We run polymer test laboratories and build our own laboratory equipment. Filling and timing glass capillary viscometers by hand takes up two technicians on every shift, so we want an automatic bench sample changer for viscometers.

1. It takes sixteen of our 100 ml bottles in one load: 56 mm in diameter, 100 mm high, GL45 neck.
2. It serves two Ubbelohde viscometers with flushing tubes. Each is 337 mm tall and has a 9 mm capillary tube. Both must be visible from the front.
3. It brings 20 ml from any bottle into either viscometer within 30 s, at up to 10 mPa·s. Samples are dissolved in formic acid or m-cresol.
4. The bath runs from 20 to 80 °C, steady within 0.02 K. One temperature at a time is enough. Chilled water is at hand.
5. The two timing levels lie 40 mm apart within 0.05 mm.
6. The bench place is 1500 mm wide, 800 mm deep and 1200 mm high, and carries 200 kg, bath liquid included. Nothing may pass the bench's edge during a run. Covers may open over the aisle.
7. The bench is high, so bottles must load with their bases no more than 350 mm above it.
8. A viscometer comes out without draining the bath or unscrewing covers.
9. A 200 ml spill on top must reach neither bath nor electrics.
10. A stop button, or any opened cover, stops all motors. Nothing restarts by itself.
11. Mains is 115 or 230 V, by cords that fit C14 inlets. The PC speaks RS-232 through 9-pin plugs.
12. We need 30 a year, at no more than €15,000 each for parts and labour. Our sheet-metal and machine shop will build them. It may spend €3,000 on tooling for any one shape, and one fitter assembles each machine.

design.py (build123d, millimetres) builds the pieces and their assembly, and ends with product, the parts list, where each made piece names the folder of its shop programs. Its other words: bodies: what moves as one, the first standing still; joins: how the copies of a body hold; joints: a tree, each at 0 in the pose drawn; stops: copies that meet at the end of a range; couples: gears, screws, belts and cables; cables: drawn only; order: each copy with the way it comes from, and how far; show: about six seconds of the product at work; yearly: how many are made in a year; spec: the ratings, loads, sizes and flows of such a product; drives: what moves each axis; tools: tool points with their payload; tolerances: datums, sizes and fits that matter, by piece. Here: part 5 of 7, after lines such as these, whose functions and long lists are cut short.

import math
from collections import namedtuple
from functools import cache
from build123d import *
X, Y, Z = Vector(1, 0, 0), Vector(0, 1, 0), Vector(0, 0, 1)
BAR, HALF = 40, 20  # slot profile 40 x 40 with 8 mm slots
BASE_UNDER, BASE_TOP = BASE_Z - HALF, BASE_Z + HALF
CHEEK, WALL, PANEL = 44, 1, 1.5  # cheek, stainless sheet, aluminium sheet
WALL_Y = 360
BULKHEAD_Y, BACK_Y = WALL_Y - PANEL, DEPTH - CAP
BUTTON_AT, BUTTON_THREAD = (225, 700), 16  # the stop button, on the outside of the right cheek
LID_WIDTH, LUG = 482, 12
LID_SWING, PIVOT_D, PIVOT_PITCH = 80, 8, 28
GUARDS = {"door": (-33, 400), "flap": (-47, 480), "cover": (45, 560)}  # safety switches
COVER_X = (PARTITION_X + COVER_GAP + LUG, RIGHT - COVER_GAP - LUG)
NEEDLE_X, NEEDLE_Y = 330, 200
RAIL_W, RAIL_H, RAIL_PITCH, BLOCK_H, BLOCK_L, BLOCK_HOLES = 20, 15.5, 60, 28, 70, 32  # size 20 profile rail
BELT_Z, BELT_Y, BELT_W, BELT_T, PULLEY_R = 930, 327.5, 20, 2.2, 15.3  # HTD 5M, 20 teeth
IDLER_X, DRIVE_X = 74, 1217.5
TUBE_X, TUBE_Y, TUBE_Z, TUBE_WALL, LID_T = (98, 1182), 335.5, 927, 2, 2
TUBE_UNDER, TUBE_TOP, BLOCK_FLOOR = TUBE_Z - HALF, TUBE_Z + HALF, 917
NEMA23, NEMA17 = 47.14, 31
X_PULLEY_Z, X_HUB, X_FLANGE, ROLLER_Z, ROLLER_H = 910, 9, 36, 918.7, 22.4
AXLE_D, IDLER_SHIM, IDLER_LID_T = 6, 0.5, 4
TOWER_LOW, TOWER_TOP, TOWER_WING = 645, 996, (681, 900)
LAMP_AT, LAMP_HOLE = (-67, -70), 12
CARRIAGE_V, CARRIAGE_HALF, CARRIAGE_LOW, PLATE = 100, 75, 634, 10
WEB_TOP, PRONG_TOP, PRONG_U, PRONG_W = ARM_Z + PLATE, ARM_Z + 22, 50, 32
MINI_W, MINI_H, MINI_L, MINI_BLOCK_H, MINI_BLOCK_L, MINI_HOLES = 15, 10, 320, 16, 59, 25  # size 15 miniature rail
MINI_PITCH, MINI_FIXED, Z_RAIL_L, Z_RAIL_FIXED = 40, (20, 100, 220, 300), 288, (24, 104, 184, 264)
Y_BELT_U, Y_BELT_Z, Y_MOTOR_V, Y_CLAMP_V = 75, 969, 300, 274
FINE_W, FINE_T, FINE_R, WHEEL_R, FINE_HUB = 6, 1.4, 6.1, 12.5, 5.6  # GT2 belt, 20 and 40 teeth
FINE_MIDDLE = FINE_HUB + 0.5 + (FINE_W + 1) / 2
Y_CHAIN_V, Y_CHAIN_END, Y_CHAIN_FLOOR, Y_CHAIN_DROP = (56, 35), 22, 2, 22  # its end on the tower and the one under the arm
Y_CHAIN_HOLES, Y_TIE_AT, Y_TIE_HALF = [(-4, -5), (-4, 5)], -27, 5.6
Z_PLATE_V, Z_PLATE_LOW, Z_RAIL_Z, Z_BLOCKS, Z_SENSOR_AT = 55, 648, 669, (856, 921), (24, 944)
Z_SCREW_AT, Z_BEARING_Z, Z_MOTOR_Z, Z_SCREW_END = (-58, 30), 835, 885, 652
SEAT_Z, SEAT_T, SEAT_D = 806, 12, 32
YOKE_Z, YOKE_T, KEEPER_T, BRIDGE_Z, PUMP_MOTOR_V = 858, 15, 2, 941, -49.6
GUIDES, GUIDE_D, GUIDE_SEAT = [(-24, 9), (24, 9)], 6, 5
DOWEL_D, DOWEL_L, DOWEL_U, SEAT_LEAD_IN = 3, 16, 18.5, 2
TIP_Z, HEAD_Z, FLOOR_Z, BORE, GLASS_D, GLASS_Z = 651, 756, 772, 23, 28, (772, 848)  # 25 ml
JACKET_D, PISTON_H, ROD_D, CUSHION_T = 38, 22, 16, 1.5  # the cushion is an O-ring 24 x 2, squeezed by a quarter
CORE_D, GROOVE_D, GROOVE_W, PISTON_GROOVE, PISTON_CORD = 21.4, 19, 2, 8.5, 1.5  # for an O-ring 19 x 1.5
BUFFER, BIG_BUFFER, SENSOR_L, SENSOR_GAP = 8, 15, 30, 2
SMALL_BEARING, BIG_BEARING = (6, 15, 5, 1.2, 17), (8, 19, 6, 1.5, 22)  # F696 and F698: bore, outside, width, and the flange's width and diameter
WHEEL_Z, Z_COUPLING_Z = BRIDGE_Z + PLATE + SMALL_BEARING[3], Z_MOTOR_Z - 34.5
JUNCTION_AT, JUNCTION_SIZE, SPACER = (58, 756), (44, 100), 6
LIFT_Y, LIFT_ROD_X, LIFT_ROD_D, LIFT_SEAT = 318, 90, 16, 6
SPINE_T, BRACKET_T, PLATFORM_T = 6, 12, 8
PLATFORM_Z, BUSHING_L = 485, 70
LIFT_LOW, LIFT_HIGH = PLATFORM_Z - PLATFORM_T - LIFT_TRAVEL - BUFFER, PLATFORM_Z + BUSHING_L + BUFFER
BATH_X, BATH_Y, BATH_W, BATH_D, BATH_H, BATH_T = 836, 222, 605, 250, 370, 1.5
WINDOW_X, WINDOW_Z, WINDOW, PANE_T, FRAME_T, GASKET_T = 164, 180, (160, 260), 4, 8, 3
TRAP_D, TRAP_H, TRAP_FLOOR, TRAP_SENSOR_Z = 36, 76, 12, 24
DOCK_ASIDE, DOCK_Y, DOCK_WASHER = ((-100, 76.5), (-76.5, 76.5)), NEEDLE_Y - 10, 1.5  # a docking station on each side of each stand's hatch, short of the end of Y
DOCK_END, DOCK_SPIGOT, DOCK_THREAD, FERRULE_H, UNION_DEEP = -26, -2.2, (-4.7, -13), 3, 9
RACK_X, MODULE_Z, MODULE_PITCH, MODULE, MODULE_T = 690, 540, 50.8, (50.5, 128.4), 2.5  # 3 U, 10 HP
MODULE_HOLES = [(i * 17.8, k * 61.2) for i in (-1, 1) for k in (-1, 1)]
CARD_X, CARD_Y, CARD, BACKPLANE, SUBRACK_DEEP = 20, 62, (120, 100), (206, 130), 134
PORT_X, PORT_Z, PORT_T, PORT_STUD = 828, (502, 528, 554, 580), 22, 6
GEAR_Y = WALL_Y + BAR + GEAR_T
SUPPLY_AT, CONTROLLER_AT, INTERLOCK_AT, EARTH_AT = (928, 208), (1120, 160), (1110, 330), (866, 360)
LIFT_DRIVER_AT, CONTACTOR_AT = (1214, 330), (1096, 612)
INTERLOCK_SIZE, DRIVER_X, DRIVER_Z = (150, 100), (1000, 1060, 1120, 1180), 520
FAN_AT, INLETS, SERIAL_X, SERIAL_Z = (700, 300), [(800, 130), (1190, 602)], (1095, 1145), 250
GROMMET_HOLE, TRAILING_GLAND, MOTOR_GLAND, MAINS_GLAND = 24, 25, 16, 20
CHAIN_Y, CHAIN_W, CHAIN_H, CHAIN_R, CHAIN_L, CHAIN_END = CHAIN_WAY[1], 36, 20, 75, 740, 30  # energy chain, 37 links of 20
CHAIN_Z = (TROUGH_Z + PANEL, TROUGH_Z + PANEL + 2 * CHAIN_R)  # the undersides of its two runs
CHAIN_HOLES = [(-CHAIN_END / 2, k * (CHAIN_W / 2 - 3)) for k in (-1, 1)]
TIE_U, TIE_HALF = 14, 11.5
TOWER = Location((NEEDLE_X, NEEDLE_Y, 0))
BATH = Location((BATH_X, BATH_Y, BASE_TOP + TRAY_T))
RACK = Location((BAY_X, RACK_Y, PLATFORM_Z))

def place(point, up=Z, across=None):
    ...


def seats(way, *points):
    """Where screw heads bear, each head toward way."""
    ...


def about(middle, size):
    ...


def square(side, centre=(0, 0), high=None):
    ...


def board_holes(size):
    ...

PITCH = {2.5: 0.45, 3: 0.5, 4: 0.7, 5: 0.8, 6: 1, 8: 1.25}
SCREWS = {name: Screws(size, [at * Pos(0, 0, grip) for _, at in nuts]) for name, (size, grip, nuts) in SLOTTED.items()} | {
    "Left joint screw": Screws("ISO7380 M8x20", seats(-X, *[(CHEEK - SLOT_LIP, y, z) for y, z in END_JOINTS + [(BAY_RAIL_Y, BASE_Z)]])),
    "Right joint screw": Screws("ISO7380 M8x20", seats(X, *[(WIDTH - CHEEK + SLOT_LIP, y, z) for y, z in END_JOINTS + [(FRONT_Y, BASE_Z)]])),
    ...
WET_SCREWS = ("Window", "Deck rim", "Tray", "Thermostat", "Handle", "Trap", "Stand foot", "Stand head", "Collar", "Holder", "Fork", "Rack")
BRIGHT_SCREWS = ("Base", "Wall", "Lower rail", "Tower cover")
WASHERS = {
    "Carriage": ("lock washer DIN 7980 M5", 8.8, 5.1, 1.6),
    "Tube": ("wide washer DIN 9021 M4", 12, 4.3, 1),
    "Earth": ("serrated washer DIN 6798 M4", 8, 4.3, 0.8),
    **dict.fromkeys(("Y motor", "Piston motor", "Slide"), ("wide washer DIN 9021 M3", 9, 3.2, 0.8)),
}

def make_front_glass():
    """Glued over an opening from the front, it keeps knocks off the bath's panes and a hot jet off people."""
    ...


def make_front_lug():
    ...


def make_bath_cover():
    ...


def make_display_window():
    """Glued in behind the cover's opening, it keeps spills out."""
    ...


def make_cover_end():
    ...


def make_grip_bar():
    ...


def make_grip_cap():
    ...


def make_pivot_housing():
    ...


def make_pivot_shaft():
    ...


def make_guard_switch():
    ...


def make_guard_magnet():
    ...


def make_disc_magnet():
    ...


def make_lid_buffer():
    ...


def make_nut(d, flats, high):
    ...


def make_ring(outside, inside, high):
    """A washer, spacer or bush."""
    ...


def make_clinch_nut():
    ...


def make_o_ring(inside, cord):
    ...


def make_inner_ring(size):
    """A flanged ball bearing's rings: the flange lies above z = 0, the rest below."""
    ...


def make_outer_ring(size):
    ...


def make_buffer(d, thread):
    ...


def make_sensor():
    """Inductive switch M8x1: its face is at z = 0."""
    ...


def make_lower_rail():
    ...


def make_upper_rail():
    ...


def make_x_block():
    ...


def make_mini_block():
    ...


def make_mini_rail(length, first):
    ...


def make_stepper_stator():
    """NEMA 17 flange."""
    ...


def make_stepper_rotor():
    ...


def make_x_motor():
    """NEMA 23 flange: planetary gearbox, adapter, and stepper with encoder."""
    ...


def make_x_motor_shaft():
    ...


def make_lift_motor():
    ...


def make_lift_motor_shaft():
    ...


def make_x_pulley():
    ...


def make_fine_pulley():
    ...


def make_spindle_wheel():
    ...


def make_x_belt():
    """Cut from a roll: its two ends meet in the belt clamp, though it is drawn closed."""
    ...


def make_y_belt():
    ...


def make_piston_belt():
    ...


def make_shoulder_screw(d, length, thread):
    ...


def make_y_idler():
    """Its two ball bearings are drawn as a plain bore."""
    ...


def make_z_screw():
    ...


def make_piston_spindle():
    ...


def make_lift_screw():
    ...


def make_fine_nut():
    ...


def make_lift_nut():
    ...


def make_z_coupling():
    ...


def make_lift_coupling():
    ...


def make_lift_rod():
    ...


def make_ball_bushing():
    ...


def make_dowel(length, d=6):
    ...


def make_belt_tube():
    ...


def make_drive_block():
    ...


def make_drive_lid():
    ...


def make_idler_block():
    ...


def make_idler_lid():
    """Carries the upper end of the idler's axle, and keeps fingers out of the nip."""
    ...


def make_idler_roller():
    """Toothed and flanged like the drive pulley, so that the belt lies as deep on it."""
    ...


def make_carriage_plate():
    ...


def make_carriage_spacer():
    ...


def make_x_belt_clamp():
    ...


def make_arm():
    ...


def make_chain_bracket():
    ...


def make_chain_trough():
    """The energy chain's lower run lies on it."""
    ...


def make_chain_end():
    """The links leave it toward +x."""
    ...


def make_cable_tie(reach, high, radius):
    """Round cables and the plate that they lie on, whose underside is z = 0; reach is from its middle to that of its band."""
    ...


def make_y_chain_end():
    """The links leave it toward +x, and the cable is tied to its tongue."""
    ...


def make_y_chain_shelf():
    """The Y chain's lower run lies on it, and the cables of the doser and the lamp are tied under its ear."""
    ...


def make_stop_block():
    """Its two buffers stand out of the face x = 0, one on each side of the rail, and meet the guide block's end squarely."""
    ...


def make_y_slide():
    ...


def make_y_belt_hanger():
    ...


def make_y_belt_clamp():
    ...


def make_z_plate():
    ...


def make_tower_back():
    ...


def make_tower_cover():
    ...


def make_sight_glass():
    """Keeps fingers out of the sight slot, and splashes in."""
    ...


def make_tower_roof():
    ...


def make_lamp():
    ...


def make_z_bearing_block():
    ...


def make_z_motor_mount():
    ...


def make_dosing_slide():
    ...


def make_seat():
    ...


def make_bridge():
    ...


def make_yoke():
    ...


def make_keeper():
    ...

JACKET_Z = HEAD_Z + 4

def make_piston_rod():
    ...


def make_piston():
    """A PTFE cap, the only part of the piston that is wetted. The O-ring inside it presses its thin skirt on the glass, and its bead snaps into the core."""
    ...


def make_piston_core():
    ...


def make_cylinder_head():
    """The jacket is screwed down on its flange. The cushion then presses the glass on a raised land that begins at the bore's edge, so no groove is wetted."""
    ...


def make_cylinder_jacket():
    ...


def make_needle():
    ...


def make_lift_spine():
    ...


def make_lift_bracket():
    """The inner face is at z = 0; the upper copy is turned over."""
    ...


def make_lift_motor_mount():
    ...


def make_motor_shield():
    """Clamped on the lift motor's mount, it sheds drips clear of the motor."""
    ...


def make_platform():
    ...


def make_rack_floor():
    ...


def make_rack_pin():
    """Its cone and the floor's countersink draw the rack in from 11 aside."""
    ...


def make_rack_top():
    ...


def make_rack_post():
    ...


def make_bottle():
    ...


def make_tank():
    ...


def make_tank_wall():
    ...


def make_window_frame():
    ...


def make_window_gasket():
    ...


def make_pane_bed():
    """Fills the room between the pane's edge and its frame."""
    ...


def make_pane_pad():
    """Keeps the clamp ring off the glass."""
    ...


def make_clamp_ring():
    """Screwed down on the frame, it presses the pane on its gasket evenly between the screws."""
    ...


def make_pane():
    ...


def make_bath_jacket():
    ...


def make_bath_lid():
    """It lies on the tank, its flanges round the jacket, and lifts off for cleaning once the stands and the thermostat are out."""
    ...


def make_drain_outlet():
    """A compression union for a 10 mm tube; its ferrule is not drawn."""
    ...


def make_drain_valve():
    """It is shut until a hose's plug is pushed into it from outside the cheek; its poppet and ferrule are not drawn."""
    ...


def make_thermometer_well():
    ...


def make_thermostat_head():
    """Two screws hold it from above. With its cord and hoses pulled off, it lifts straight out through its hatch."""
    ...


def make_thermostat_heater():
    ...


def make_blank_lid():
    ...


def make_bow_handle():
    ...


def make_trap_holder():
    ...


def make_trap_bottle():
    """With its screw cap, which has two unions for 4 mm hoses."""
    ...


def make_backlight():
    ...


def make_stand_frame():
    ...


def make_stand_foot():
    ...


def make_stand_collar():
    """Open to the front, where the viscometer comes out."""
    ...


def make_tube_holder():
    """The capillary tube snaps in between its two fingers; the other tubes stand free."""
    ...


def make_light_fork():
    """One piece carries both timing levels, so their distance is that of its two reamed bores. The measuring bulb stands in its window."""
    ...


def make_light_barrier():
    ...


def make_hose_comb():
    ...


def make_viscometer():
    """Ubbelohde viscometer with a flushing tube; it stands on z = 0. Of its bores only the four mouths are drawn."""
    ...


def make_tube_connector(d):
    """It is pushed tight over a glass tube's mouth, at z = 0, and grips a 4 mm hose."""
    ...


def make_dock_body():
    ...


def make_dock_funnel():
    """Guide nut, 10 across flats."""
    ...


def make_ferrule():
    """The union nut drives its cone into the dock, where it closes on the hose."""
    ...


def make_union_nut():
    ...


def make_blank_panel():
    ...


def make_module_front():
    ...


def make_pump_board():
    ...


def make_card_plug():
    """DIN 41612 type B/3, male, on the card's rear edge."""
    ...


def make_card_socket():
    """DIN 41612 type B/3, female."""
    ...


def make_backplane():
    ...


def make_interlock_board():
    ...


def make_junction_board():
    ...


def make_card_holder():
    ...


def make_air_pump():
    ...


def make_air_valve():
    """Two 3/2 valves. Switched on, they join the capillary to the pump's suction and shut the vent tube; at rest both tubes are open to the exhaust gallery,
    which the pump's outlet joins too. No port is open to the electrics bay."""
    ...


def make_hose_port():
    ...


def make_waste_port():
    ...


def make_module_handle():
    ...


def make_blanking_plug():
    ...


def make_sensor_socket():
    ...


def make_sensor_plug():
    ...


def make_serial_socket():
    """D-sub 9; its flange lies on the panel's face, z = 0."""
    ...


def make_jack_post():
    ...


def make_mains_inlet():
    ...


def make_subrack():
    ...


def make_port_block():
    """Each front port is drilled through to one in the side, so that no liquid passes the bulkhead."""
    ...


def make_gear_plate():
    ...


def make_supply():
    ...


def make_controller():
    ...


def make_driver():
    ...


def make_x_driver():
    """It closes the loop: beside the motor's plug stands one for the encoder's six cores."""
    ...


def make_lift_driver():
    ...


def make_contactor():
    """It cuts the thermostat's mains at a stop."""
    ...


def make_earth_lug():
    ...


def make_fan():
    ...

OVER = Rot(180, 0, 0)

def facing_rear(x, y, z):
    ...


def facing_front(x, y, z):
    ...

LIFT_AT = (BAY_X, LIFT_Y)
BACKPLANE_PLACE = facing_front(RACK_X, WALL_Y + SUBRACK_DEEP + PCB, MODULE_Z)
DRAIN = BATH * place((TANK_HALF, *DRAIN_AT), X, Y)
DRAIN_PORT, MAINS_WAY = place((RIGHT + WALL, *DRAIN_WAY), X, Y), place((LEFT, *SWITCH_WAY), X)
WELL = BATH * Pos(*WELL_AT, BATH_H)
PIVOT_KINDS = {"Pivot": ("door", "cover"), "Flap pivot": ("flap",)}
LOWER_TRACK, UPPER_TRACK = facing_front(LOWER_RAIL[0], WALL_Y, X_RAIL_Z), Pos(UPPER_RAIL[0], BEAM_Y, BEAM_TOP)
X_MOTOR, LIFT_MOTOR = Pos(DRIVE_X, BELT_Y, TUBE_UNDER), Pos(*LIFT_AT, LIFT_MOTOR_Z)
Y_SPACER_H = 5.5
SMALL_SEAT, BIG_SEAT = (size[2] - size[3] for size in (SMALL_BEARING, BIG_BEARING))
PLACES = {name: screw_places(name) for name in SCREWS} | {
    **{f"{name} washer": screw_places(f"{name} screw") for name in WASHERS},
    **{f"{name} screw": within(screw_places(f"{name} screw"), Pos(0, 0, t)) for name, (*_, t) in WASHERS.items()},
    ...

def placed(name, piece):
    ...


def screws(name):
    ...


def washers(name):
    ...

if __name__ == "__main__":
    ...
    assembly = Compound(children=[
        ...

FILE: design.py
        Location() * make_bath_cover(),  # Bath cover-1
        Location() * make_display_window(),  # Display window-1
        Location() * make_grip_bar(),  # Grip bar-1
        *placed("Front lug", make_front_lug()),  # Front lug
        *placed("Front glass", make_front_glass()),  # Front glass
        *placed("Cover end", make_cover_end()),  # Cover end
        *placed("Grip cap", make_grip_cap()),  # Grip cap
        *placed("Clinch nut", make_clinch_nut()),  # Clinch nut
        *placed("Pivot housing", make_pivot_housing()),  # Pivot housing
        *placed("Pivot shaft", make_pivot_shaft()),  # Pivot shaft
        *placed("Flap pivot housing", make_pivot_housing()),  # Flap pivot housing
        *placed("Flap pivot shaft", make_pivot_shaft()),  # Flap pivot shaft
        *placed("Lid buffer", make_lid_buffer()),  # Lid buffer
        *placed("Guard switch", make_guard_switch()),  # Guard switch
        *placed("Guard magnet", make_guard_magnet()),  # Guard magnet
        place((COVER_X[0] - LUG, *GUARDS["cover"]), X) * make_disc_magnet(),  # Disc magnet-1
        LOWER_TRACK * make_lower_rail(),  # Lower rail-1
        UPPER_TRACK * make_upper_rail(),  # Upper rail-1
        *placed("X block", make_x_block()),  # X block
        Location() * make_belt_tube(),  # Belt tube-1
        Location() * make_drive_block(),  # Drive block-1
        Location() * make_drive_lid(),  # Drive lid-1
        Location() * make_idler_block(),  # Idler block-1
        Location() * make_idler_lid(),  # Idler lid-1
        *placed("X buffer", make_buffer(BIG_BUFFER, 4)),  # X buffer
        X_MOTOR * make_x_motor(),  # X motor-1
        X_MOTOR * make_x_motor_shaft(),  # X motor shaft-1
        Pos(DRIVE_X, BELT_Y, X_PULLEY_Z) * make_x_pulley(),  # X pulley-1
        Pos(IDLER_X, BELT_Y, ROLLER_Z) * make_idler_roller(),  # Idler roller-1
        *placed("Idler shim", make_ring(9, 6.1, IDLER_SHIM)),  # Idler shim
        Pos(IDLER_X, BELT_Y, TUBE_UNDER) * make_dowel(BAR, AXLE_D),  # Idler axle-1
        Pos(IDLER_X, BELT_Y, BELT_Z) * make_x_belt(),  # X belt-1
        *placed("Small inner ring", make_inner_ring(SMALL_BEARING)),  # Small inner ring
        *placed("Small outer ring", make_outer_ring(SMALL_BEARING)),  # Small outer ring
        Pos(IDLER_X, BELT_Y, ROLLER_Z + SMALL_SEAT) * make_ring(9, 6.1, ROLLER_H - 2 * SMALL_SEAT),  # Idler spacer-1
        *placed("Bearing spacer", make_ring(9, 6.1, PLATE - 2 * SMALL_SEAT)),  # Bearing spacer
        *placed("Proximity switch", make_sensor()),  # Proximity switch
        *placed("Switch lock nut", make_nut(8, 13, 4)),  # Switch lock nut
        TOWER * make_carriage_plate(),  # Carriage plate-1
        TOWER * make_carriage_spacer(),  # Carriage spacer-1
        TOWER * make_x_belt_clamp(),  # X belt clamp-1
        TOWER * make_arm(),  # Arm-1
        TOWER * make_chain_bracket(),  # Chain bracket-1
        Location() * make_chain_trough(),  # Chain trough-1
        *placed("Chain end", make_chain_end()),  # Chain end
        TOWER * Pos(TIE_U, CHAIN_Y - NEEDLE_Y, CHAIN_Z[1] - LID_T) * make_cable_tie(TIE_HALF, LID_T + 12, 7),  # Cable tie-1
        *placed("Y chain end", make_y_chain_end()),  # Y chain end
        *placed("Y chain spacer", make_ring(6, 3.2, Y_CHAIN_DROP)),  # Y chain spacer
        TOWER * make_y_chain_shelf(),  # Y chain shelf-1
        *placed("Small cable tie", make_cable_tie(Y_TIE_HALF, Y_CHAIN_FLOOR + 9, 4.5)),  # Small cable tie
        *placed("Mini rail", make_mini_rail(MINI_L, MINI_FIXED[0])),  # Mini rail
        TOWER * place((0, Z_PLATE_V, Z_RAIL_Z), -Y, Z) * make_mini_rail(Z_RAIL_L, Z_RAIL_FIXED[0]),  # Z rail-1
        *placed("Stop block", make_stop_block()),  # Stop block
        *placed("Mini block", make_mini_block()),  # Mini block
        *placed("Buffer", make_buffer(BUFFER, 3)),  # Buffer
        *placed("Stepper stator", make_stepper_stator()),  # Stepper stator
        *placed("Stepper rotor", make_stepper_rotor()),  # Stepper rotor
        *placed("Fine pulley", make_fine_pulley()),  # Fine pulley
        TOWER * Pos(Y_BELT_U, 0, WEB_TOP) * make_ring(8, 5.1, Y_SPACER_H),  # Y idler spacer-1
        TOWER * Pos(Y_BELT_U, 0, WEB_TOP + Y_SPACER_H + 0.05) * make_y_idler(),  # Y idler-1
        TOWER * Pos(Y_BELT_U, 0, WEB_TOP) * make_shoulder_screw(5, 14.5, 4),  # Y idler screw-1
        TOWER * Location((Y_BELT_U, 0, Y_BELT_Z), 90) * make_y_belt(),  # Y belt-1
        TOWER * make_y_slide(),  # Y slide-1
        TOWER * make_y_belt_hanger(),  # Y belt hanger-1
        TOWER * make_y_belt_clamp(),  # Y belt clamp-1
        TOWER * make_z_plate(),  # Z plate-1
        TOWER * make_tower_back(),  # Tower back-1
        TOWER * make_tower_cover(),  # Tower cover-1
        TOWER * make_sight_glass(),  # Sight glass-1
        TOWER * make_tower_roof(),  # Tower roof-1
        TOWER * Pos(*LAMP_AT, TOWER_TOP) * make_lamp(),  # Lamp-1
        TOWER * Pos(*LAMP_AT, TOWER_TOP - WALL - 6) * make_nut(LAMP_HOLE, 18, 6),  # Lamp nut-1
        TOWER * facing_front(JUNCTION_AT[0], Z_PLATE_V - SPACER, JUNCTION_AT[1]) * make_junction_board(),  # Junction board-1
        *placed("Board spacer", make_ring(6, 3.2, SPACER)),  # Board spacer
        TOWER * make_z_bearing_block(),  # Z bearing block-1
        TOWER * make_z_motor_mount(),  # Z motor mount-1
        TOWER * Pos(*Z_SCREW_AT, Z_BEARING_Z - SMALL_BEARING[3]) * make_z_screw(),  # Z spindle-1
        TOWER * Pos(*Z_SCREW_AT, Z_COUPLING_Z) * make_z_coupling(),  # Z coupling-1
        TOWER * Pos(*Z_SCREW_AT, SEAT_Z + SEAT_T) * make_fine_nut(),  # Z nut-1
        *placed("Spindle lock nut", make_nut(6, 10, 3)),  # Spindle lock nut
        TOWER * make_dosing_slide(),  # Dosing slide-1
        TOWER * make_seat(),  # Seat-1
        TOWER * make_bridge(),  # Bridge-1
        *placed("Dowel", make_dowel(DOWEL_L, DOWEL_D)),  # Dowel
        TOWER * make_yoke(),  # Yoke-1
        TOWER * make_keeper(),  # Keeper-1
        *placed("Guide rod", make_dowel(BRIDGE_Z - SEAT_Z - SEAT_T + 2 * GUIDE_SEAT)),  # Guide rod
        *placed("Guide bush", make_ring(8.06, GUIDE_D + 0.06, YOKE_T)),  # Guide bush
        TOWER * Pos(0, 0, BRIDGE_Z - SMALL_BEARING[3]) * make_piston_spindle(),  # Piston spindle-1
        TOWER * Pos(0, 0, YOKE_Z + YOKE_T) * make_fine_nut(),  # Piston nut-1
        TOWER * Pos(0, 0, WHEEL_Z) * make_spindle_wheel(),  # Spindle wheel-1
        TOWER * Location((0, PUMP_MOTOR_V, WHEEL_Z + FINE_MIDDLE), 90) * make_piston_belt(),  # Piston belt-1
        TOWER * Pos(0, 0, FLOOR_Z + PISTON_H) * make_piston_rod(),  # Piston rod-1
        TOWER * Pos(0, 0, FLOOR_Z) * make_piston(),  # Piston-1
        TOWER * Pos(0, 0, FLOOR_Z) * make_piston_core(),  # Piston core-1
        TOWER * Pos(0, 0, FLOOR_Z + PISTON_GROOVE) * make_o_ring(GROOVE_D, PISTON_CORD),  # Piston seal-1
        TOWER * Pos(0, 0, GLASS_Z[1] + CUSHION_T / 2) * make_o_ring(BORE + 1, 2),  # Glass cushion-1
        TOWER * Pos(0, 0, HEAD_Z) * make_cylinder_head(),  # Cylinder head-1
        TOWER * Pos(0, 0, GLASS_Z[0]) * make_ring(GLASS_D, BORE, GLASS_Z[1] - GLASS_Z[0]),  # Glass cylinder-1
        TOWER * Pos(0, 0, JACKET_Z) * make_cylinder_jacket(),  # Cylinder jacket-1
        TOWER * Pos(0, 0, HEAD_Z) * make_needle(),  # Needle-1
        Location() * make_lift_spine(),  # Lift spine-1
        Location() * make_lift_motor_mount(),  # Lift motor mount-1
        Location() * make_motor_shield(),  # Motor shield-1
        Location() * make_platform(),  # Platform-1
        *placed("Lift bracket", make_lift_bracket()),  # Lift bracket
        *placed("Lift rod", make_lift_rod()),  # Lift rod
        *placed("Ball bushing", make_ball_bushing()),  # Ball bushing
        *placed("Big inner ring", make_inner_ring(BIG_BEARING)),  # Big inner ring
        *placed("Big outer ring", make_outer_ring(BIG_BEARING)),  # Big outer ring
        Pos(*LIFT_AT, LIFT_LOW - BRACKET_T + BIG_SEAT) * make_ring(11, 8.1, BRACKET_T - 2 * BIG_SEAT),  # Lift spacer-1
        Pos(*LIFT_AT, LIFT_LOW + BIG_BEARING[3]) * OVER * make_lift_screw(),  # Lift spindle-1
        Pos(*LIFT_AT, LIFT_LOW - BRACKET_T - BIG_BEARING[3] - 4) * make_nut(8, 13, 4),  # Lift lock nut-1
        Pos(*LIFT_AT, PLATFORM_Z) * make_lift_nut(),  # Lift nut-1
        LIFT_MOTOR * Pos(0, 0, 15) * make_lift_coupling(),  # Lift coupling-1
        LIFT_MOTOR * make_lift_motor(),  # Lift motor-1
        LIFT_MOTOR * make_lift_motor_shaft(),  # Lift motor shaft-1
        *placed("Rack pin", make_rack_pin()),  # Rack pin
        RACK * make_rack_floor(),  # Rack floor-1
        RACK * make_rack_top(),  # Rack top-1
        *placed("Rack post", make_rack_post()),  # Rack post
        *placed("Sample bottle", make_bottle()),  # Sample bottle
        BATH * make_tank(),  # Tank-1
        *placed("Tank wall", make_tank_wall()),  # Tank wall
        DRAIN * make_drain_outlet(),  # Drain outlet-1
        DRAIN * Pos(0, 0, -BATH_T - 7) * make_nut(14, 21, 7),  # Drain nut-1
        DRAIN_PORT * make_drain_valve(),  # Drain valve-1
        DRAIN_PORT * Pos(0, 0, -WALL - 6) * make_nut(18, 24, 6),  # Drain valve nut-1
        *placed("Window frame", make_window_frame()),  # Window frame
        *placed("Window gasket", make_window_gasket()),  # Window gasket
        *placed("Pane bed", make_pane_bed()),  # Pane bed
        *placed("Pane", make_pane()),  # Pane
        *placed("Pane pad", make_pane_pad()),  # Pane pad
        *placed("Clamp ring", make_clamp_ring()),  # Clamp ring
        *placed("Bath jacket", make_bath_jacket()),  # Bath jacket
        BATH * make_bath_lid(),  # Bath lid-1
        BATH * Pos(0, 0, BATH_H) * make_thermostat_head(),  # Thermostat head-1
        BATH * Pos(0, 0, BATH_H) * make_thermostat_heater(),  # Thermostat heater-1
        WELL * make_thermometer_well(),  # Thermometer well-1
        WELL * Pos(0, 0, -BATH_T - 7) * make_nut(14, 21, 7),  # Well nut-1
        *placed("Trap holder", make_trap_holder()),  # Trap holder
        *placed("Trap bottle", make_trap_bottle()),  # Trap bottle
        *placed("Trap sensor", make_sensor()),  # Trap sensor
        *placed("Trap sensor nut", make_nut(8, 13, 4)),  # Trap sensor nut
        *placed("Blank lid", make_blank_lid()),  # Blank lid
        *placed("Bow handle", make_bow_handle()),  # Bow handle
        Pos(BATH_X, BULKHEAD_Y, BASE_TOP + WINDOW_Z) * make_backlight(),  # Backlight-1
        *placed("Stand frame", make_stand_frame()),  # Stand frame
        *placed("Stand foot", make_stand_foot()),  # Stand foot
        *placed("Stand collar", make_stand_collar()),  # Stand collar
        *placed("Tube holder", make_tube_holder()),  # Tube holder
        *placed("Light fork", make_light_fork()),  # Light fork
        *placed("Light barrier", make_light_barrier()),  # Light barrier
        *placed("Hose comb", make_hose_comb()),  # Hose comb
        *placed("Viscometer", make_viscometer()),  # Viscometer
        *placed("Wide connector", make_tube_connector(9)),  # Wide connector
        *placed("Narrow connector", make_tube_connector(6)),  # Narrow connector
        *placed("Dock body", make_dock_body()),  # Dock body
        *placed("Dock washer", make_ring(24, 14.2, DOCK_WASHER)),  # Dock washer
        *placed("Dock funnel", make_dock_funnel()),  # Dock funnel
        *placed("Dock seal", make_o_ring(3, 1.5)),  # Dock seal
        *placed("Dock nut", make_nut(14, 21, 7)),  # Dock nut
        *placed("Ferrule", make_ferrule()),  # Ferrule
        *placed("Union nut", make_union_nut()),  # Union nut
        Pos(RACK_X, WALL_Y, MODULE_Z) * make_subrack(),  # Subrack-1
        BACKPLANE_PLACE * make_backplane(),  # Backplane-1
        *placed("Card socket", make_card_socket()),  # Card socket
        *placed("Blank panel", make_blank_panel()),  # Blank panel
        *placed("Module front", make_module_front()),  # Module front
        *placed("Pump board", make_pump_board()),  # Pump board
        *placed("Card plug", make_card_plug()),  # Card plug
        *placed("Card holder", make_card_holder()),  # Card holder
        *placed("Air pump", make_air_pump()),  # Air pump
        *placed("Air valve", make_air_valve()),  # Air valve
        *placed("Hose port", make_hose_port()),  # Hose port
        *placed("Port nut", make_nut(6, 10, 3)),  # Port nut
        *placed("Waste port", make_waste_port()),  # Waste port
        *placed("Module handle", make_module_handle()),  # Module handle
        *placed("Blanking plug", make_blanking_plug()),  # Blanking plug
        *placed("Sensor socket", make_sensor_socket()),  # Sensor socket
        *placed("Socket nut", make_nut(12, 15, 2.5)),  # Socket nut
        *placed("Sensor plug", make_sensor_plug()),  # Sensor plug
        *placed("Serial socket", make_serial_socket()),  # Serial socket
        *placed("Jack post", make_jack_post()),  # Jack post
        *placed("Jack nut", make_nut(3, 5.5, 2.4)),  # Jack nut
        Location() * make_port_block(),  # Port block-1
        Location() * make_gear_plate(),  # Gear plate-1
        Pos(SUPPLY_AT[0], GEAR_Y, SUPPLY_AT[1]) * make_supply(),  # Power supply-1
        Pos(CONTROLLER_AT[0], GEAR_Y, CONTROLLER_AT[1]) * make_controller(),  # Controller-1
        *placed("Stepper driver", make_driver()),  # Stepper driver
        Pos(DRIVER_X[-1], GEAR_Y, DRIVER_Z) * make_x_driver(),  # X driver-1
        Pos(LIFT_DRIVER_AT[0], GEAR_Y, LIFT_DRIVER_AT[1]) * make_lift_driver(),  # Lift driver-1
        Pos(CONTACTOR_AT[0], GEAR_Y, CONTACTOR_AT[1]) * make_contactor(),  # Contactor-1
        facing_rear(INTERLOCK_AT[0], GEAR_Y + SPACER, INTERLOCK_AT[1]) * make_interlock_board(),  # Interlock board-1
        *placed("Earth lug", make_earth_lug()),  # Earth lug
        facing_rear(FAN_AT[0], BACK_Y, FAN_AT[1]) * make_fan(),  # Fan-1
        *placed("Mains inlet", make_mains_inlet()),  # Mains inlet
        *washers("Carriage"),  # Carriage washer
        *washers("Tube"),  # Tube washer
        *washers("Earth"),  # Earth washer
        *washers("Y motor"),  # Y motor washer
        *washers("Piston motor"),  # Piston motor washer
        *washers("Slide"),  # Slide washer
        *screws("Base screw"),  # Base screw
        *screws("Wall screw"),  # Wall screw
        *screws("Bulkhead screw"),  # Bulkhead screw
        *screws("Partition screw"),  # Partition screw
        *screws("Tray screw"),  # Tray screw
        *screws("Back screw"),  # Back screw
        *screws("Shelf screw"),  # Shelf screw
        *screws("Trough screw"),  # Trough screw
        *screws("Door stop screw"),  # Door stop screw
        *screws("Gear plate screw"),  # Gear plate screw
        *screws("Sill screw"),  # Sill screw
        *screws("Spine screw"),  # Spine screw
        *screws("Idler block screw"),  # Idler block screw
        *screws("Drive block screw"),  # Drive block screw
        *screws("Left joint screw"),  # Left joint screw
        *screws("Right joint screw"),  # Right joint screw
        *screws("Bay joint screw"),  # Bay joint screw
        *screws("Cross joint screw"),  # Cross joint screw
        *screws("Post joint screw"),  # Post joint screw
        *screws("Cheek screw"),  # Cheek screw
        *screws("Deck screw"),  # Deck screw
        *screws("Deck rim screw"),  # Deck rim screw
        *screws("Bay deck screw"),  # Bay deck screw
        *screws("Pivot screw"),  # Pivot screw
        *screws("Guard screw"),  # Guard screw
        *screws("Lid stop screw"),  # Lid stop screw
        *screws("Front screw"),  # Front screw
        *screws("Front lug screw"),  # Front lug screw
        *screws("Cover end screw"),  # Cover end screw
        *screws("Grip screw"),  # Grip screw
        *screws("Lower rail screw"),  # Lower rail screw
        *screws("Upper rail screw"),  # Upper rail screw
        *screws("X motor screw"),  # X motor screw
        *screws("Tube screw"),  # Tube screw
        *screws("Idler lid screw"),  # Idler lid screw
        *screws("Carriage screw"),  # Carriage screw
        *screws("X clamp screw"),  # X clamp screw
        *screws("Arm screw"),  # Arm screw
        *screws("Arm root screw"),  # Arm root screw
        *screws("Chain bracket screw"),  # Chain bracket screw
        *screws("Fixed chain screw"),  # Fixed chain screw
        *screws("Moving chain screw"),  # Moving chain screw
        *screws("Y block screw"),  # Y block screw
        *screws("Y rail screw"),  # Y rail screw
        *screws("Y stop screw"),  # Y stop screw
        *screws("Lower Y chain screw"),  # Lower Y chain screw
        *screws("Upper Y chain screw"),  # Upper Y chain screw
        *screws("Y motor screw"),  # Y motor screw
        *screws("Y hanger screw"),  # Y hanger screw
        *screws("Y clamp screw"),  # Y clamp screw
        *screws("Z plate screw"),  # Z plate screw
        *screws("Tower back screw"),  # Tower back screw
        *screws("Tower cover screw"),  # Tower cover screw
        *screws("Junction screw"),  # Junction screw
        *screws("Z rail screw"),  # Z rail screw
        *screws("Z stop screw"),  # Z stop screw
        *screws("Z bearing screw"),  # Z bearing screw
        *screws("Z mount screw"),  # Z mount screw
        *screws("Z motor screw"),  # Z motor screw
        *screws("Z nut screw"),  # Z nut screw
        *screws("Slide screw"),  # Slide screw
        *screws("Seat screw"),  # Seat screw
        *screws("Bridge screw"),  # Bridge screw
        *screws("Piston motor screw"),  # Piston motor screw
        *screws("Piston nut screw"),  # Piston nut screw
        *screws("Keeper screw"),  # Keeper screw
        *screws("Seat lock screw"),  # Seat lock screw
        *screws("Lift bracket screw"),  # Lift bracket screw
        *screws("Lift mount screw"),  # Lift mount screw
        *screws("Lift motor screw"),  # Lift motor screw
        *screws("Lift rod screw"),  # Lift rod screw
        *screws("Bushing screw"),  # Bushing screw
        *screws("Lift nut screw"),  # Lift nut screw
        *screws("Rack screw"),  # Rack screw
        *screws("Window screw"),  # Window screw
        *screws("Thermostat screw"),  # Thermostat screw
        *screws("Handle screw"),  # Handle screw
        *screws("Trap screw"),  # Trap screw
        *screws("Stand foot screw"),  # Stand foot screw
        *screws("Stand head screw"),  # Stand head screw
        *screws("Collar screw"),  # Collar screw
        *screws("Holder screw"),  # Holder screw
        *screws("Fork screw"),  # Fork screw
        *screws("Module screw"),  # Module screw
        *screws("Card front screw"),  # Card front screw
        *screws("Card screw"),  # Card screw
        *screws("Subrack screw"),  # Subrack screw
        *screws("Backplane screw"),  # Backplane screw
        *screws("Port block screw"),  # Port block screw
        *screws("Backlight screw"),  # Backlight screw
        *screws("Supply screw"),  # Supply screw
        *screws("Controller screw"),  # Controller screw
        *screws("Driver screw"),  # Driver screw
        *screws("Lift driver screw"),  # Lift driver screw
        *screws("Contactor screw"),  # Contactor screw
        *screws("Interlock screw"),  # Interlock screw
        *screws("Earth screw"),  # Earth screw
        *screws("Fan screw"),  # Fan screw
        *screws("Panel screw"),  # Panel screw
        *screws("Socket screw"),  # Socket screw
        *screws("X pulley screw"),  # X pulley screw
        *screws("Y pulley screw"),  # Y pulley screw
        *screws("Piston pulley screw"),  # Piston pulley screw
        *screws("Z coupling screw"),  # Z coupling screw
        *screws("Lift coupling screw"),  # Lift coupling screw
    ])


# ---------------------------------------------------------------- pieces
BLUE, DARK_BLUE, ORANGE = "#3f478c paint", "#23284f paint", "#e0954a paint"
STAINLESS, PLATE_STOCK, SHEET_STOCK, STEEL = "stainless steel 304", "aluminium 6061-T6", "aluminium 5052-H32", "steel"


def every(*names):
    return [f"{name}-{k + 1}" for name in names for k in range(len(PLACES.get(name, [name])))]


def some(name, *numbers):
    return [f"{name}-{k}" for k in numbers]


def made(material, finish, *names):
    return {name: {"folder": name.lower().replace(" ", "_"), "material": material, "finish": finish} for name in names}


def bought(what, material, finish, grams=None, *threads):
    return {"bought": what, "material": material, "finish": finish} | ({"grams": grams} if grams else {}) | ({"threads": [t for row in threads for t in row]} if threads else {})


def xyz(point):
    return [round(v, 3) for v in Vector(point)]


def threads(d, deep, *places, male=False, pitch=None):
    """Threads that run from each place down its axis."""
    starts = [at if isinstance(at, Location) else Pos(*at) for at in places]
    return [{"male": male, "d": d, "pitch": pitch or PITCH[d], "from": xyz(at.position), "to": xyz((at * Pos(0, 0, -deep)).position)} for at in starts]


def on_level(z, points):
    return [(*at, z) for at in points]


def grub_thread(d, radius, shaft, *heights):
    return threads(d, radius - shaft / 2, *seats(X, *[(radius, 0, z) for z in heights]))


PIECES = {
    **made("aluminium 6063-T6", "aluminium", "Side rail", "Post", "Inner post", "Cross rail", "Long rail", "Middle rail", "Front rail", "Bay rail", "X beam", "Belt tube", "Grip bar", "Sill"),
    **made("mild steel S235", "zinc steel", "Lower slot bar", "Upper slot bar"),
    **made(STAINLESS, "stainless steel", "Left wall", "Right wall", "Partition", "Rear wall", "Drip tray", "Tray end", "Rack pin", "Switch plate", "Bath cover", "Tower cover", "Tower roof", "Keeper",
           "Tank", "Tank wall", "Window frame", "Bath lid", "Tray lug", "Tray cleat", "Docking deck", "Deck end", "Deck drain", "Coaming", "Wide coaming", "Motor shield"),
    **made(STAINLESS, DARK_BLUE, "Bath jacket"),
    **made(SHEET_STOCK, "aluminium", "Bulkhead", "Base plate", "Back shelf", "Back panel", "Door stop", "Bay deck", "Drive lid", "Idler lid", "Chain bracket", "Chain trough", "Tower back", "Gear plate", "Blank panel", "Module front", "Lift spine",
           "Y chain shelf", "Clamp ring"),
    **made("ABS", BLUE, "Left cheek", "Right cheek", "Door", "Bath front", "Door lug", "Front lug"),
    **made("ABS", ORANGE, "Flap", "Flap ear", "Cover end"),
    **made("ABS", "grey plastic", "Cheek boss"),

    **made(PLATE_STOCK, "aluminium", "Drive block", "Idler block", "Carriage plate", "Carriage spacer", "X belt clamp", "Arm", "Y slide", "Y belt hanger", "Y belt clamp", "Z bearing block",
           "Z motor mount", "Dosing slide", "Seat", "Bridge", "Yoke", "Lift bracket", "Lift motor mount", "Platform", "Stand collar", "Stop block"),
    **made(PLATE_STOCK, "#1c1c1e paint", "Z plate"),
    **made("titanium grade 2", "steel", "Stand frame", "Stand foot", "Light fork"),
    **made("stainless steel 316", "stainless steel", "Piston rod", "Piston core", "Cylinder jacket", "Dock body"),
    **made("PTFE", "white plastic", "Piston", "Cylinder head", "Dock funnel", "Tube holder"),
    **made("PP", "white plastic", "Rack floor", "Rack top", "Rack post", "Blank lid", "Hatch lid", "Wide hatch lid", "Trap holder", "Port block"),
    **made("PA12", "black plastic", "Hose comb"),
    **made("silicone", "white rubber", "Window gasket", "Pane bed", "Pane pad"),
    **made("FR4", "green plastic", "Interlock board", "Junction board", "Pump board", "Backplane"),
    **{name: {"bought": size} for name, (size, _, _) in SCREWS.items()},
    **{f"{name} screw": bought(SCREWS[f"{name} screw"].size + " A4", "stainless steel 316", "stainless steel") for name in WET_SCREWS},
    **{f"{name} screw": bought(SCREWS[f"{name} screw"].size + " A2", STAINLESS, "stainless steel") for name in BRIGHT_SCREWS},
    **{f"{name} washer": bought(what, STEEL, "zinc steel") for name, (what, *_) in WASHERS.items()},
    **{name: {"bought": size} for name, size in {
        "Foot lock nut": "ISO4035 M8", "Lift lock nut": "ISO4035 M8", "Spindle lock nut": "ISO4035 M6", "Switch lock nut": "ISO4035 M8x1", "Lamp nut": "ISO4035 M12x1", "Dock nut": "ISO4035 M14x1.5",
        "Trap sensor nut": "ISO4035 M8x1", "Port nut": "ISO4035 M6", "Jack nut": "ISO4032 M3", "Idler axle": "ISO2338 6x40", "Dowel": "ISO2338 3x16", "Disc magnet": "MAGNET 6x3"}.items()},
    **dict.fromkeys(("Drain nut", "Well nut"), bought("ISO4035 M14x1.5 A4", "stainless steel 316", "stainless steel")),
    "Clinch nut": bought("CLINCH M4", "hardened stainless steel A286", "stainless steel"),  # the kind made for stainless sheet
    "Piston seal": bought("ORING 19x1.5", "rubber FKM", "black rubber"),
    "Glass cushion": bought("ORING 24x2", "rubber FKM", "black rubber"),
    "Dock seal": bought("ORING 3x1.5", "rubber FFKM", "black rubber"),
    "Slot nut": bought("slot nut 8 M5", STEEL, "zinc steel", 13, threads(5, 7.6, (0, 0, -0.6))),
    "Foot slot nut": bought("slot nut 8 M8", STEEL, "zinc steel", 12, threads(8, 7.6, (0, 0, -0.6))),
    "Foot pad": bought("levelling foot 40 M8", "PA6", "black plastic"),
    "Foot stud": bought("levelling foot 40 M8", STEEL, "zinc steel", None, threads(8, 23, (0, 0, BASE_UNDER + 10), male=True)),
    "End cap": bought("profile end cap 40 x 40", "PA6", "black plastic"),
    "Grommet": bought("grommet 18 in 24", "rubber EPDM", "black rubber"),
    "Lead sleeve": bought("insulating bush 7 x 5.4 x 40", "PA6", "black plastic"),
    "Trailing gland": bought("cable gland M25x1.5 with multi-hole insert", "PA6", "grey plastic", None, threads(TRAILING_GLAND, 8, (0, 0, 0), male=True, pitch=1.5)),
    "Trailing gland nut": bought("lock nut M25x1.5", "PA6", "grey plastic", None, threads(TRAILING_GLAND, 6, (0, 0, 6), pitch=1.5)),
    "Motor gland": bought("cable gland M16x1.5", "PA6", "grey plastic", None, threads(MOTOR_GLAND, 8, (0, 0, 0), male=True, pitch=1.5)),
    "Motor gland nut": bought("lock nut M16x1.5", "PA6", "grey plastic", None, threads(MOTOR_GLAND, 5, (0, 0, 5), pitch=1.5)),
    "Mains gland": bought("cable gland M20x1.5 with two-hole insert", "PA6", "grey plastic", None, threads(MAINS_GLAND, 8, (0, 0, 0), male=True, pitch=1.5)),
    "Mains gland nut": bought("lock nut M20x1.5", "PA6", "grey plastic", None, threads(MAINS_GLAND, 6, (0, 0, 6), pitch=1.5)),
    "Chain end": bought("energy chain 15 x 25, R 75, 740 long, with its two end brackets", "PA6-GF30", "black plastic", None, threads(3, 11, *seats(-Z, *[(*at, 0) for at in CHAIN_HOLES]))),
    "Y chain end": bought("energy chain 10.5 x 16, R 48, 380 long, with its two end brackets", "PA6-GF30", "black plastic"),
    "Y chain spacer": bought("spacer 3 x 6 x 22", "aluminium", "aluminium"),
    "Cable tie": bought("cable tie 4.8", "PA6", "black plastic"),
    "Small cable tie": bought("cable tie 4.8 x 100", "PA6", "black plastic"),
    "Stop button": bought("emergency stop button 16 mm, latching, one positive-opening contact 24 V 2 A", "PA6", "#c0281e plastic", 20, threads(BUTTON_THREAD, 12, (0, 0, 0), male=True, pitch=1)),
    "Stop button nut": bought("panel nut M16x1, 19 across flats", "PA6", "black plastic", None, threads(BUTTON_THREAD, 4, (0, 0, 4), pitch=1)),
    "Mains switch": bought("mains rocker switch, two poles, lit, 250 V 6 A", "PA6", "#1f9a55 plastic", 12),
    "Cheek plug": bought("knob plug 10", "PA6", "black plastic"),
    "Grip cap": bought("tube end plug 20 x 20", "PA6", "black plastic"),
    **{f"{kind} {part}": bought(f"torque hinge pivot {torque} Nm with square drive, and stops at 0 and 80 degrees", STEEL, "zinc steel", None, *holes)
       for kind, torque in (("Pivot", 2), ("Flap pivot", 0.6)) for part, holes in (("housing", [threads(3, 5, *[(x, 0, 5) for x in about(0, PIVOT_PITCH)])]), ("shaft", []))},
    "Guard switch": bought("magnetic safety switch 24 V 0.5 A", "PBT-GF30", "black plastic", 6, threads(3, 5, (0, -8, 5), (0, 8, 5))),
    "Guard magnet": bought("actuator magnet for a safety switch", "ABS", "black plastic", 18),
    "Lower rail": bought("profile rail size 20 x 1208", STEEL, "steel"),
    "Upper rail": bought("profile rail size 20 x 1020", STEEL, "steel"),
    "X block": bought("ball guide block size 20, with wipers", STEEL, "steel", 240, threads(5, 7, *on_level(BLOCK_H, square(BLOCK_HOLES)))),
    **{name: bought(f"miniature rail size 15 x {length}, tapped", STAINLESS, "steel", None, threads(4, 9, *[(x, 0, 9) for x in range(holes[0], length, MINI_PITCH)]))
       for name, length, holes in (("Mini rail", MINI_L, MINI_FIXED), ("Z rail", Z_RAIL_L, Z_RAIL_FIXED))},
    "Mini block": bought("miniature ball guide block size 15, long", STAINLESS, "steel", 92, threads(3, 4, *on_level(MINI_BLOCK_H, square(MINI_HOLES)))),
    "X buffer": bought("polyurethane buffer 15 x 15 M4, 90 Shore A", "TPU", "black rubber", 5, threads(4, 8, (0, 0, 0), male=True)),
    "Buffer": bought("polyurethane buffer 8 x 8 M3, 90 Shore A", "TPU", "black rubber", 1, threads(3, 6, (0, 0, 0), male=True)),
    "Proximity switch": bought("inductive proximity switch M8x1, flush, 24 V, 3 mm on all metals", STAINLESS, "stainless steel", 10, threads(8, SENSOR_L, (0, 0, 0), male=True, pitch=1)),
    "X motor": bought("NEMA 23 stepper gearmotor 3:1 with encoder, 24 V 2.8 A 1.26 Nm", STEEL, "black paint", 1450, threads(5, 12, *square(NEMA23))),
    "X motor shaft": bought("NEMA 23 stepper gearmotor 3:1 with encoder, 24 V 2.8 A 1.26 Nm", STEEL, "steel", 150),
    "Stepper stator": bought("NEMA 17 stepper motor 24 V 1.5 A 0.42 Nm", STEEL, "black paint", 220, threads(3, 4.5, *square(NEMA17))),
    "Stepper rotor": bought("NEMA 17 stepper motor 24 V 1.5 A 0.42 Nm", STEEL, "steel", 65),
    "Lift motor": bought("DC gear motor 42 mm, 24 V 1.2 A, 400 rpm 0.4 Nm", STEEL, "zinc steel", 480, threads(3, 6, *square(25))),
    "Lift motor shaft": bought("DC gear motor 42 mm, 24 V 1.2 A, 400 rpm 0.4 Nm", STEEL, "steel", 60),
    "X pulley": bought("toothed pulley HTD 5M, 20 teeth, bore 12", "aluminium", "aluminium", None, grub_thread(4, 12, 12, X_HUB / 2)),
    "Idler roller": bought("toothed idler pulley HTD 5M, 20 teeth, flanged, bore 15", "aluminium", "aluminium"),
    "Fine pulley": bought("toothed pulley GT2, 20 teeth, bore 5", "aluminium", "aluminium", None, grub_thread(3, 6.5, 5, FINE_HUB / 2)),
    "Spindle wheel": bought("toothed pulley GT2, 40 teeth, bore 6", "aluminium", "aluminium", None, grub_thread(3, 8, 6, FINE_HUB / 2)),
    "Y idler": bought("idler pulley GT2 with ball bearings, bore 5", "aluminium", "aluminium"),
    "X belt": bought("toothed belt HTD 5M x 20", "rubber CR", "black rubber"),
    "Y belt": bought("toothed belt GT2 x 6, 640 long", "rubber CR", "black rubber"),
    "Piston belt": bought("toothed belt GT2 x 6, 160 long", "rubber CR", "black rubber"),
    "Y idler screw": bought("shoulder screw 5 x 14.5 M4", STEEL, "blackened steel", None, threads(4, 7.2, (0, 0, 0), male=True)),
    "Idler shim": bought("shim ring 6 x 9 x 0.5", STEEL, "steel"),
    "Idler spacer": bought("spacer 6 x 9 x 14.8", STEEL, "steel"),
    "Bearing spacer": bought("spacer 6 x 9 x 2.4", STEEL, "steel"),
    "Lift spacer": bought("spacer 8 x 11 x 3", STEEL, "steel"),
    "Lid buffer": bought("rubber buffer 15 x 15, tapped M4", "rubber NR", "black rubber", 5, threads(4, 6, (0, 0, 6))),
    "Y idler spacer": bought("spacer 5 x 8 x 5.5", "aluminium", "aluminium"),
    "Board spacer": bought("spacer 3 x 6 x 6", "PA6", "white plastic"),
    "Small inner ring": bought("flanged ball bearing F696-2Z", STEEL, "steel"),
    "Small outer ring": bought("flanged ball bearing F696-2Z", STEEL, "steel"),
    "Big inner ring": bought("flanged ball bearing F698-2Z", STEEL, "steel"),
    "Big outer ring": bought("flanged ball bearing F698-2Z", STEEL, "steel"),
    "Z spindle": bought("lead screw Tr10x2 x 207 with its nut", STAINLESS, "steel", None, threads(6, 4.5, (0, 0, 16.5), male=True)),
    "Z nut": bought("lead screw Tr10x2 x 207 with its nut", "acetal (POM)", "#d9cf9a plastic"),
    "Piston spindle": bought("lead screw Tr10x2 x 109 with its nut", STAINLESS, "steel", None, threads(6, 5.5, (0, 0, 31), male=True)),
    "Piston nut": bought("lead screw Tr10x2 x 109 with its nut", "acetal (POM)", "#d9cf9a plastic"),
    "Lift spindle": bought("lead screw Tr12x3 x 337 with its nut", STAINLESS, "steel", None, threads(8, 6, (0, 0, 20.5), male=True)),
    "Lift nut": bought("lead screw Tr12x3 x 337 with its nut", "phosphor bronze", "bronze"),
    "Z coupling": bought("beam coupling 19 x 23, bores 4 and 5", "aluminium", "aluminium", None, grub_thread(3, 9.5, 4, 4.5), grub_thread(3, 9.5, 5, 18.5)),
    "Lift coupling": bought("beam coupling 25 x 28, bores 6 and 8", "aluminium", "aluminium", None, grub_thread(4, 12.5, 8, 5), grub_thread(4, 12.5, 6, 23)),
    "Guide rod": bought("ground shaft 6 x 133", STAINLESS, "steel"),
    "Guide bush": bought("polymer plain bush 6 x 8 x 15", "acetal (POM)", "#d9cf9a plastic"),
    "Lift rod": bought("ground shaft 16 x 306, ends tapped M6", STEEL, "steel", None, threads(6, 14, place((0, 0, 0), -Z), (0, 0, LIFT_HIGH - LIFT_LOW + 2 * LIFT_SEAT))),
    "Ball bushing": bought("flanged linear ball bushing LMK16L", STEEL, "steel", 190),
    "Glass cylinder": bought("precision-bore glass cylinder 23 x 28 x 76, bore and ends ground and polished to 0.01", "glass", "clear"),
    "Dock washer": bought("PTFE sealing washer 14 x 24 x 1.5", "PTFE", "white plastic"),
    "Sight glass": bought("toughened glass 50 x 180 x 3", "glass", "clear"),
    "Needle": bought("dosing needle 3.2 x 105, M6", "stainless steel 316", "stainless steel", None, threads(6, 12, (0, 0, 12), male=True)),
    "Lamp": bought("LED indicator lamp 24 V 20 mA, M12x1", "PC", "#39c06a plastic", 6, threads(LAMP_HOLE, 18, (0, 0, 0), male=True, pitch=1)),
    "Sample bottle": bought("sample bottle 100 ml GL45", "glass", "clear") | {"prop": True},
    "Pane": bought("toughened glass 174 x 274 x 4", "glass", "clear"),
    "Front glass": bought("toughened laminated glass 198 x 276 x 6.8", "glass", "clear"),
    "Display window": bought("toughened glass 124 x 96 x 3", "glass", "clear"),
    "Viscometer": bought("Ubbelohde viscometer with flushing tube", "glass", "clear", 90),
    "Wide connector": bought("PTFE connector, 9 mm glass tube to 4 mm hose", "PTFE", "white plastic"),
    "Narrow connector": bought("PTFE connector, 6 mm glass tube to 4 mm hose", "PTFE", "white plastic"),
    "Trap bottle": bought("safety bottle 50 ml, with a cap for two 4 mm hoses", "glass", "clear"),
    "Trap sensor": bought("capacitive proximity switch M8x1, 24 V 10 mA", STAINLESS, "stainless steel", 10, threads(8, SENSOR_L, (0, 0, 0), male=True, pitch=1)),
    "Drain outlet": bought("compression union M14x1.5 for a 10 mm tube, with bonded seal", "stainless steel 316", "stainless steel", None, threads(14, 12, (0, 0, 0), male=True, pitch=1.5)),
    "Drain valve": bought("panel coupling M18x1.5 with shut-off valve, for a 10 mm tube", "stainless steel 316", "stainless steel", None, threads(18, 12, (0, 0, 0), male=True, pitch=1.5)),
    "Drain valve nut": bought("panel nut M18x1.5, 24 across flats", "stainless steel 316", "stainless steel", None, threads(18, 6, (0, 0, 6), pitch=1.5)),
    "Thermometer well": bought("thermometer holder M14x1.5, bore 9", "PP", "white plastic", None, threads(14, 10, (0, 0, 0), male=True, pitch=1.5)),
    "Thermostat head": bought("immersion thermostat 230 V 1000 W, or 115 V to suit the mains, with pump, cooling coil, cut-out and float switch", "ABS", "#202024 plastic", 2400),
    "Thermostat heater": bought("immersion thermostat 230 V 1000 W, or 115 V to suit the mains, with pump, cooling coil, cut-out and float switch", STAINLESS, "stainless steel", 900),
    "Bow handle": bought("bow handle 60 M4", "PA6", "black plastic", None, threads(4, 10, (-30, 0, 10), (30, 0, 10))),
    "Backlight": bought("LED light panel 24 V 10 W", "acrylic", "white plastic", 700, threads(4, 6, *seats(Y, *[(x, 0, z) for x, z in square(500, high=220)]))),
    "Light barrier": bought("two-channel light barrier 24 V 40 mA, with glass fibre bundles in PTFE for 200 C and R 8", "aluminium", "black paint", 180),
    "Union nut": bought("union nut M10x1 for a 4 mm hose", "PP", "white plastic", None, threads(10, UNION_DEEP, (0, 0, 0), pitch=1)),
    "Ferrule": bought("ferrule for a 4 mm hose, 60 degrees", "PTFE", "white plastic"),
    "Subrack": bought("subrack 3 U 40 HP with card guides", "aluminium", "aluminium", 420, threads(2.5, 9, *seats(-Y, *[((bay - 1.5) * MODULE_PITCH + x, 0, z) for bay in range(4) for x, z in MODULE_HOLES])),
                      threads(2.5, 9, *seats(Y, *[(x, SUBRACK_DEEP, z) for x, z in board_holes(BACKPLANE)])), threads(4, 5, *seats(-Y, *[(x, 0, z) for x, z in square(224, high=90)]))),
    "Card plug": bought("DIN 41612 B/3 male connector, 20 pins, 2 A", "PBT-GF30", "grey plastic", 5),
    "Card socket": bought("DIN 41612 B/3 female connector, 20 pins, 2 A", "PBT-GF30", "grey plastic", 5),
    "Card holder": bought("card holder M2.5", "zinc", "zinc steel", None, threads(2.5, 4.5, place((-5, 0, 0), -Y)), threads(2.5, 5.5, place((0, 8, 0), X))),
    "Air pump": bought("miniature diaphragm pump 24 V 0.12 A", "PPS-GF40", "black plastic", 45, threads(2.5, 6, *seats(X, (0, -12, 0), (0, 12, 0)))),
    "Air valve": bought("twin miniature 3/2 solenoid valve 24 V 0.16 A, with a piped exhaust", "PPS-GF40", "black plastic", 35, threads(2.5, 6, *seats(X, (0, -12, 0), (0, 12, 0)))),
    "Hose port": bought("bulkhead union M6 x 8 for 4 mm hoses", "PP", "white plastic", None, threads(6, 8, (0, 0, 0), male=True)),
    "Waste port": bought("compression union M6 x 6 for 4 mm hoses", "PTFE", "white plastic", None, threads(6, PORT_STUD, (0, 0, 0), male=True)),
    "Module handle": bought("front panel handle", "PC", "grey plastic"),
    "Blanking plug": bought("blanking plug 12.5", "PA6", "black plastic"),
    "Sensor socket": bought("round socket M12x1, 8 poles", "brass", "nickel", 14, threads(12, 14, (0, 0, 0), male=True, pitch=1)),
    "Socket nut": bought("panel nut M12x1, 15 across flats", "brass", "nickel", None, threads(12, 2.5, (0, 0, 2.5), pitch=1)),
    "Sensor plug": bought("round cable plug, 8 poles", "PA6", "black plastic", 18),
    "Serial socket": bought("D-sub socket, 9 poles", STEEL, "zinc steel", 8),
    "Jack post": bought("D-sub jack post M3 x 8", "brass", "nickel", None, threads(3, 8, (0, 0, 0), male=True)),
    "Power supply": bought("enclosed power supply 115/230 V to 24 V 10 A 240 W, with mounting flanges", "aluminium", "aluminium", 800),
    "Controller": bought("programmable controller 24 V 0.3 A, 4 pulse outputs, 16 inputs, 16 outputs, 3 serial ports", "ABS V0", "grey plastic", 520),
    "Stepper driver": bought("stepper driver 24 V 4.2 A", "aluminium", "black paint", 260),
    "X driver": bought("closed-loop stepper driver 24 V 4.2 A, with encoder input, lag trip and alarm output", "aluminium", "black paint", 260),
    "Lift driver": bought("reversing DC motor driver 24 V 2 A, with current trip", "ABS V0", "grey plastic", 70),
    "Contactor": bought("mini contactor 250 V 16 A, coil 24 V 0.13 A", "PA6 V0", "black plastic", 180),
    "Earth lug": bought("earth ring terminal M4", "copper", "tin"),
    "Fan": bought("axial fan 120 x 25, 24 V 3 W", "PBT-GF30", "black plastic", 150, threads(4, 25, *square(105))),
    "Mains inlet": bought("mains inlet IEC 60320 C14, 10 A, with two fuses T 5 A, or T 10 A for a thermostat of 115 V", "PA6 V0", "black plastic", 28, threads(3, 6, (-20, 0, 0), (20, 0, 0))),
}
for name, planned in {"Piston core": threads(6, 15, (0, 0, PISTON_H)), "Piston rod": threads(6, 12, (0, 0, -2), male=True),
                      "Cylinder head": threads(32, 5.5, (0, 0, 11), male=True, pitch=1) + threads(6, 12, (0, 0, 12)), "Cylinder jacket": threads(32, 7, (0, 0, 7), pitch=1),
                      "Dock body": threads(8, 9, (0, 0, 3), pitch=0.75) + threads(14, DOCK_THREAD[0] - DOCK_THREAD[1] + 1, (0, 0, DOCK_THREAD[0]), male=True, pitch=1.5) + threads(10, 10, (0, 0, -16), male=True, pitch=1),
                      "Dock funnel": threads(8, 5.5, (0, 0, 2.5), male=True, pitch=0.75), "Trap holder": threads(8, 6.5, place((0, TRAP_D / 2 + 7, TRAP_SENSOR_Z), Y), pitch=1)}.items():
    PIECES[name]["threads"] = planned


# ---------------------------------------------------------------- what moves as one
def rings(kind, *numbers):
    return some(f"{kind} inner ring", *numbers) + some(f"{kind} outer ring", *numbers)


def sensor(*numbers):
    return some("Proximity switch", *numbers) + some("Switch lock nut", *numbers)


def pivot(lid, part):
    """The housings or the shafts of a lid's two pivots."""
    kind, lids = next(row for row in PIVOT_KINDS.items() if lid in row[1])
    return some(f"{kind} {part}", 2 * lids.index(lid) + 1, 2 * lids.index(lid) + 2)


BODIES = {
    "frame": ["Middle rail-1"],
    "carriage": every("X block", "Carriage plate", "Carriage spacer", "X belt clamp", "Arm", "Chain bracket", "Y idler spacer", "Y idler screw", "Y belt", "Carriage screw", "X clamp screw", "Arm screw",
                      "Arm root screw", "Chain bracket screw", "Y block screw", "Y motor screw", "Carriage washer", "Y motor washer", "Cable tie", "Moving chain screw", "Y chain spacer", "Upper Y chain screw")
                + some("Mini block", 1, 2) + ["Stepper stator-1", "Chain end-2", "Y chain end-2", "Small cable tie-2"] + sensor(2),
    "tower": every("Y slide", "Mini rail", "Y belt hanger", "Y belt clamp", "Z plate", "Tower back", "Tower cover", "Sight glass", "Tower roof", "Lamp", "Lamp nut", "Junction board", "Z bearing block", "Z motor mount", "Y rail screw",
                   "Y hanger screw", "Y clamp screw", "Z plate screw", "Tower back screw", "Tower cover screw", "Junction screw", "Z rail screw", "Z bearing screw", "Z mount screw", "Z motor screw",
                   "Z rail", "Stop block", "Y stop screw", "Z stop screw", "Y chain shelf", "Lower Y chain screw")
             + some("Buffer", *range(1, 9)) + some("Small cable tie", 1, 3) + some("Clinch nut", 4, 5, 6, 7) + some("Board spacer", 1, 2, 3, 4) + some("Small outer ring", 3, 4) + ["Stepper stator-2", "Y chain end-1"] + sensor(3),
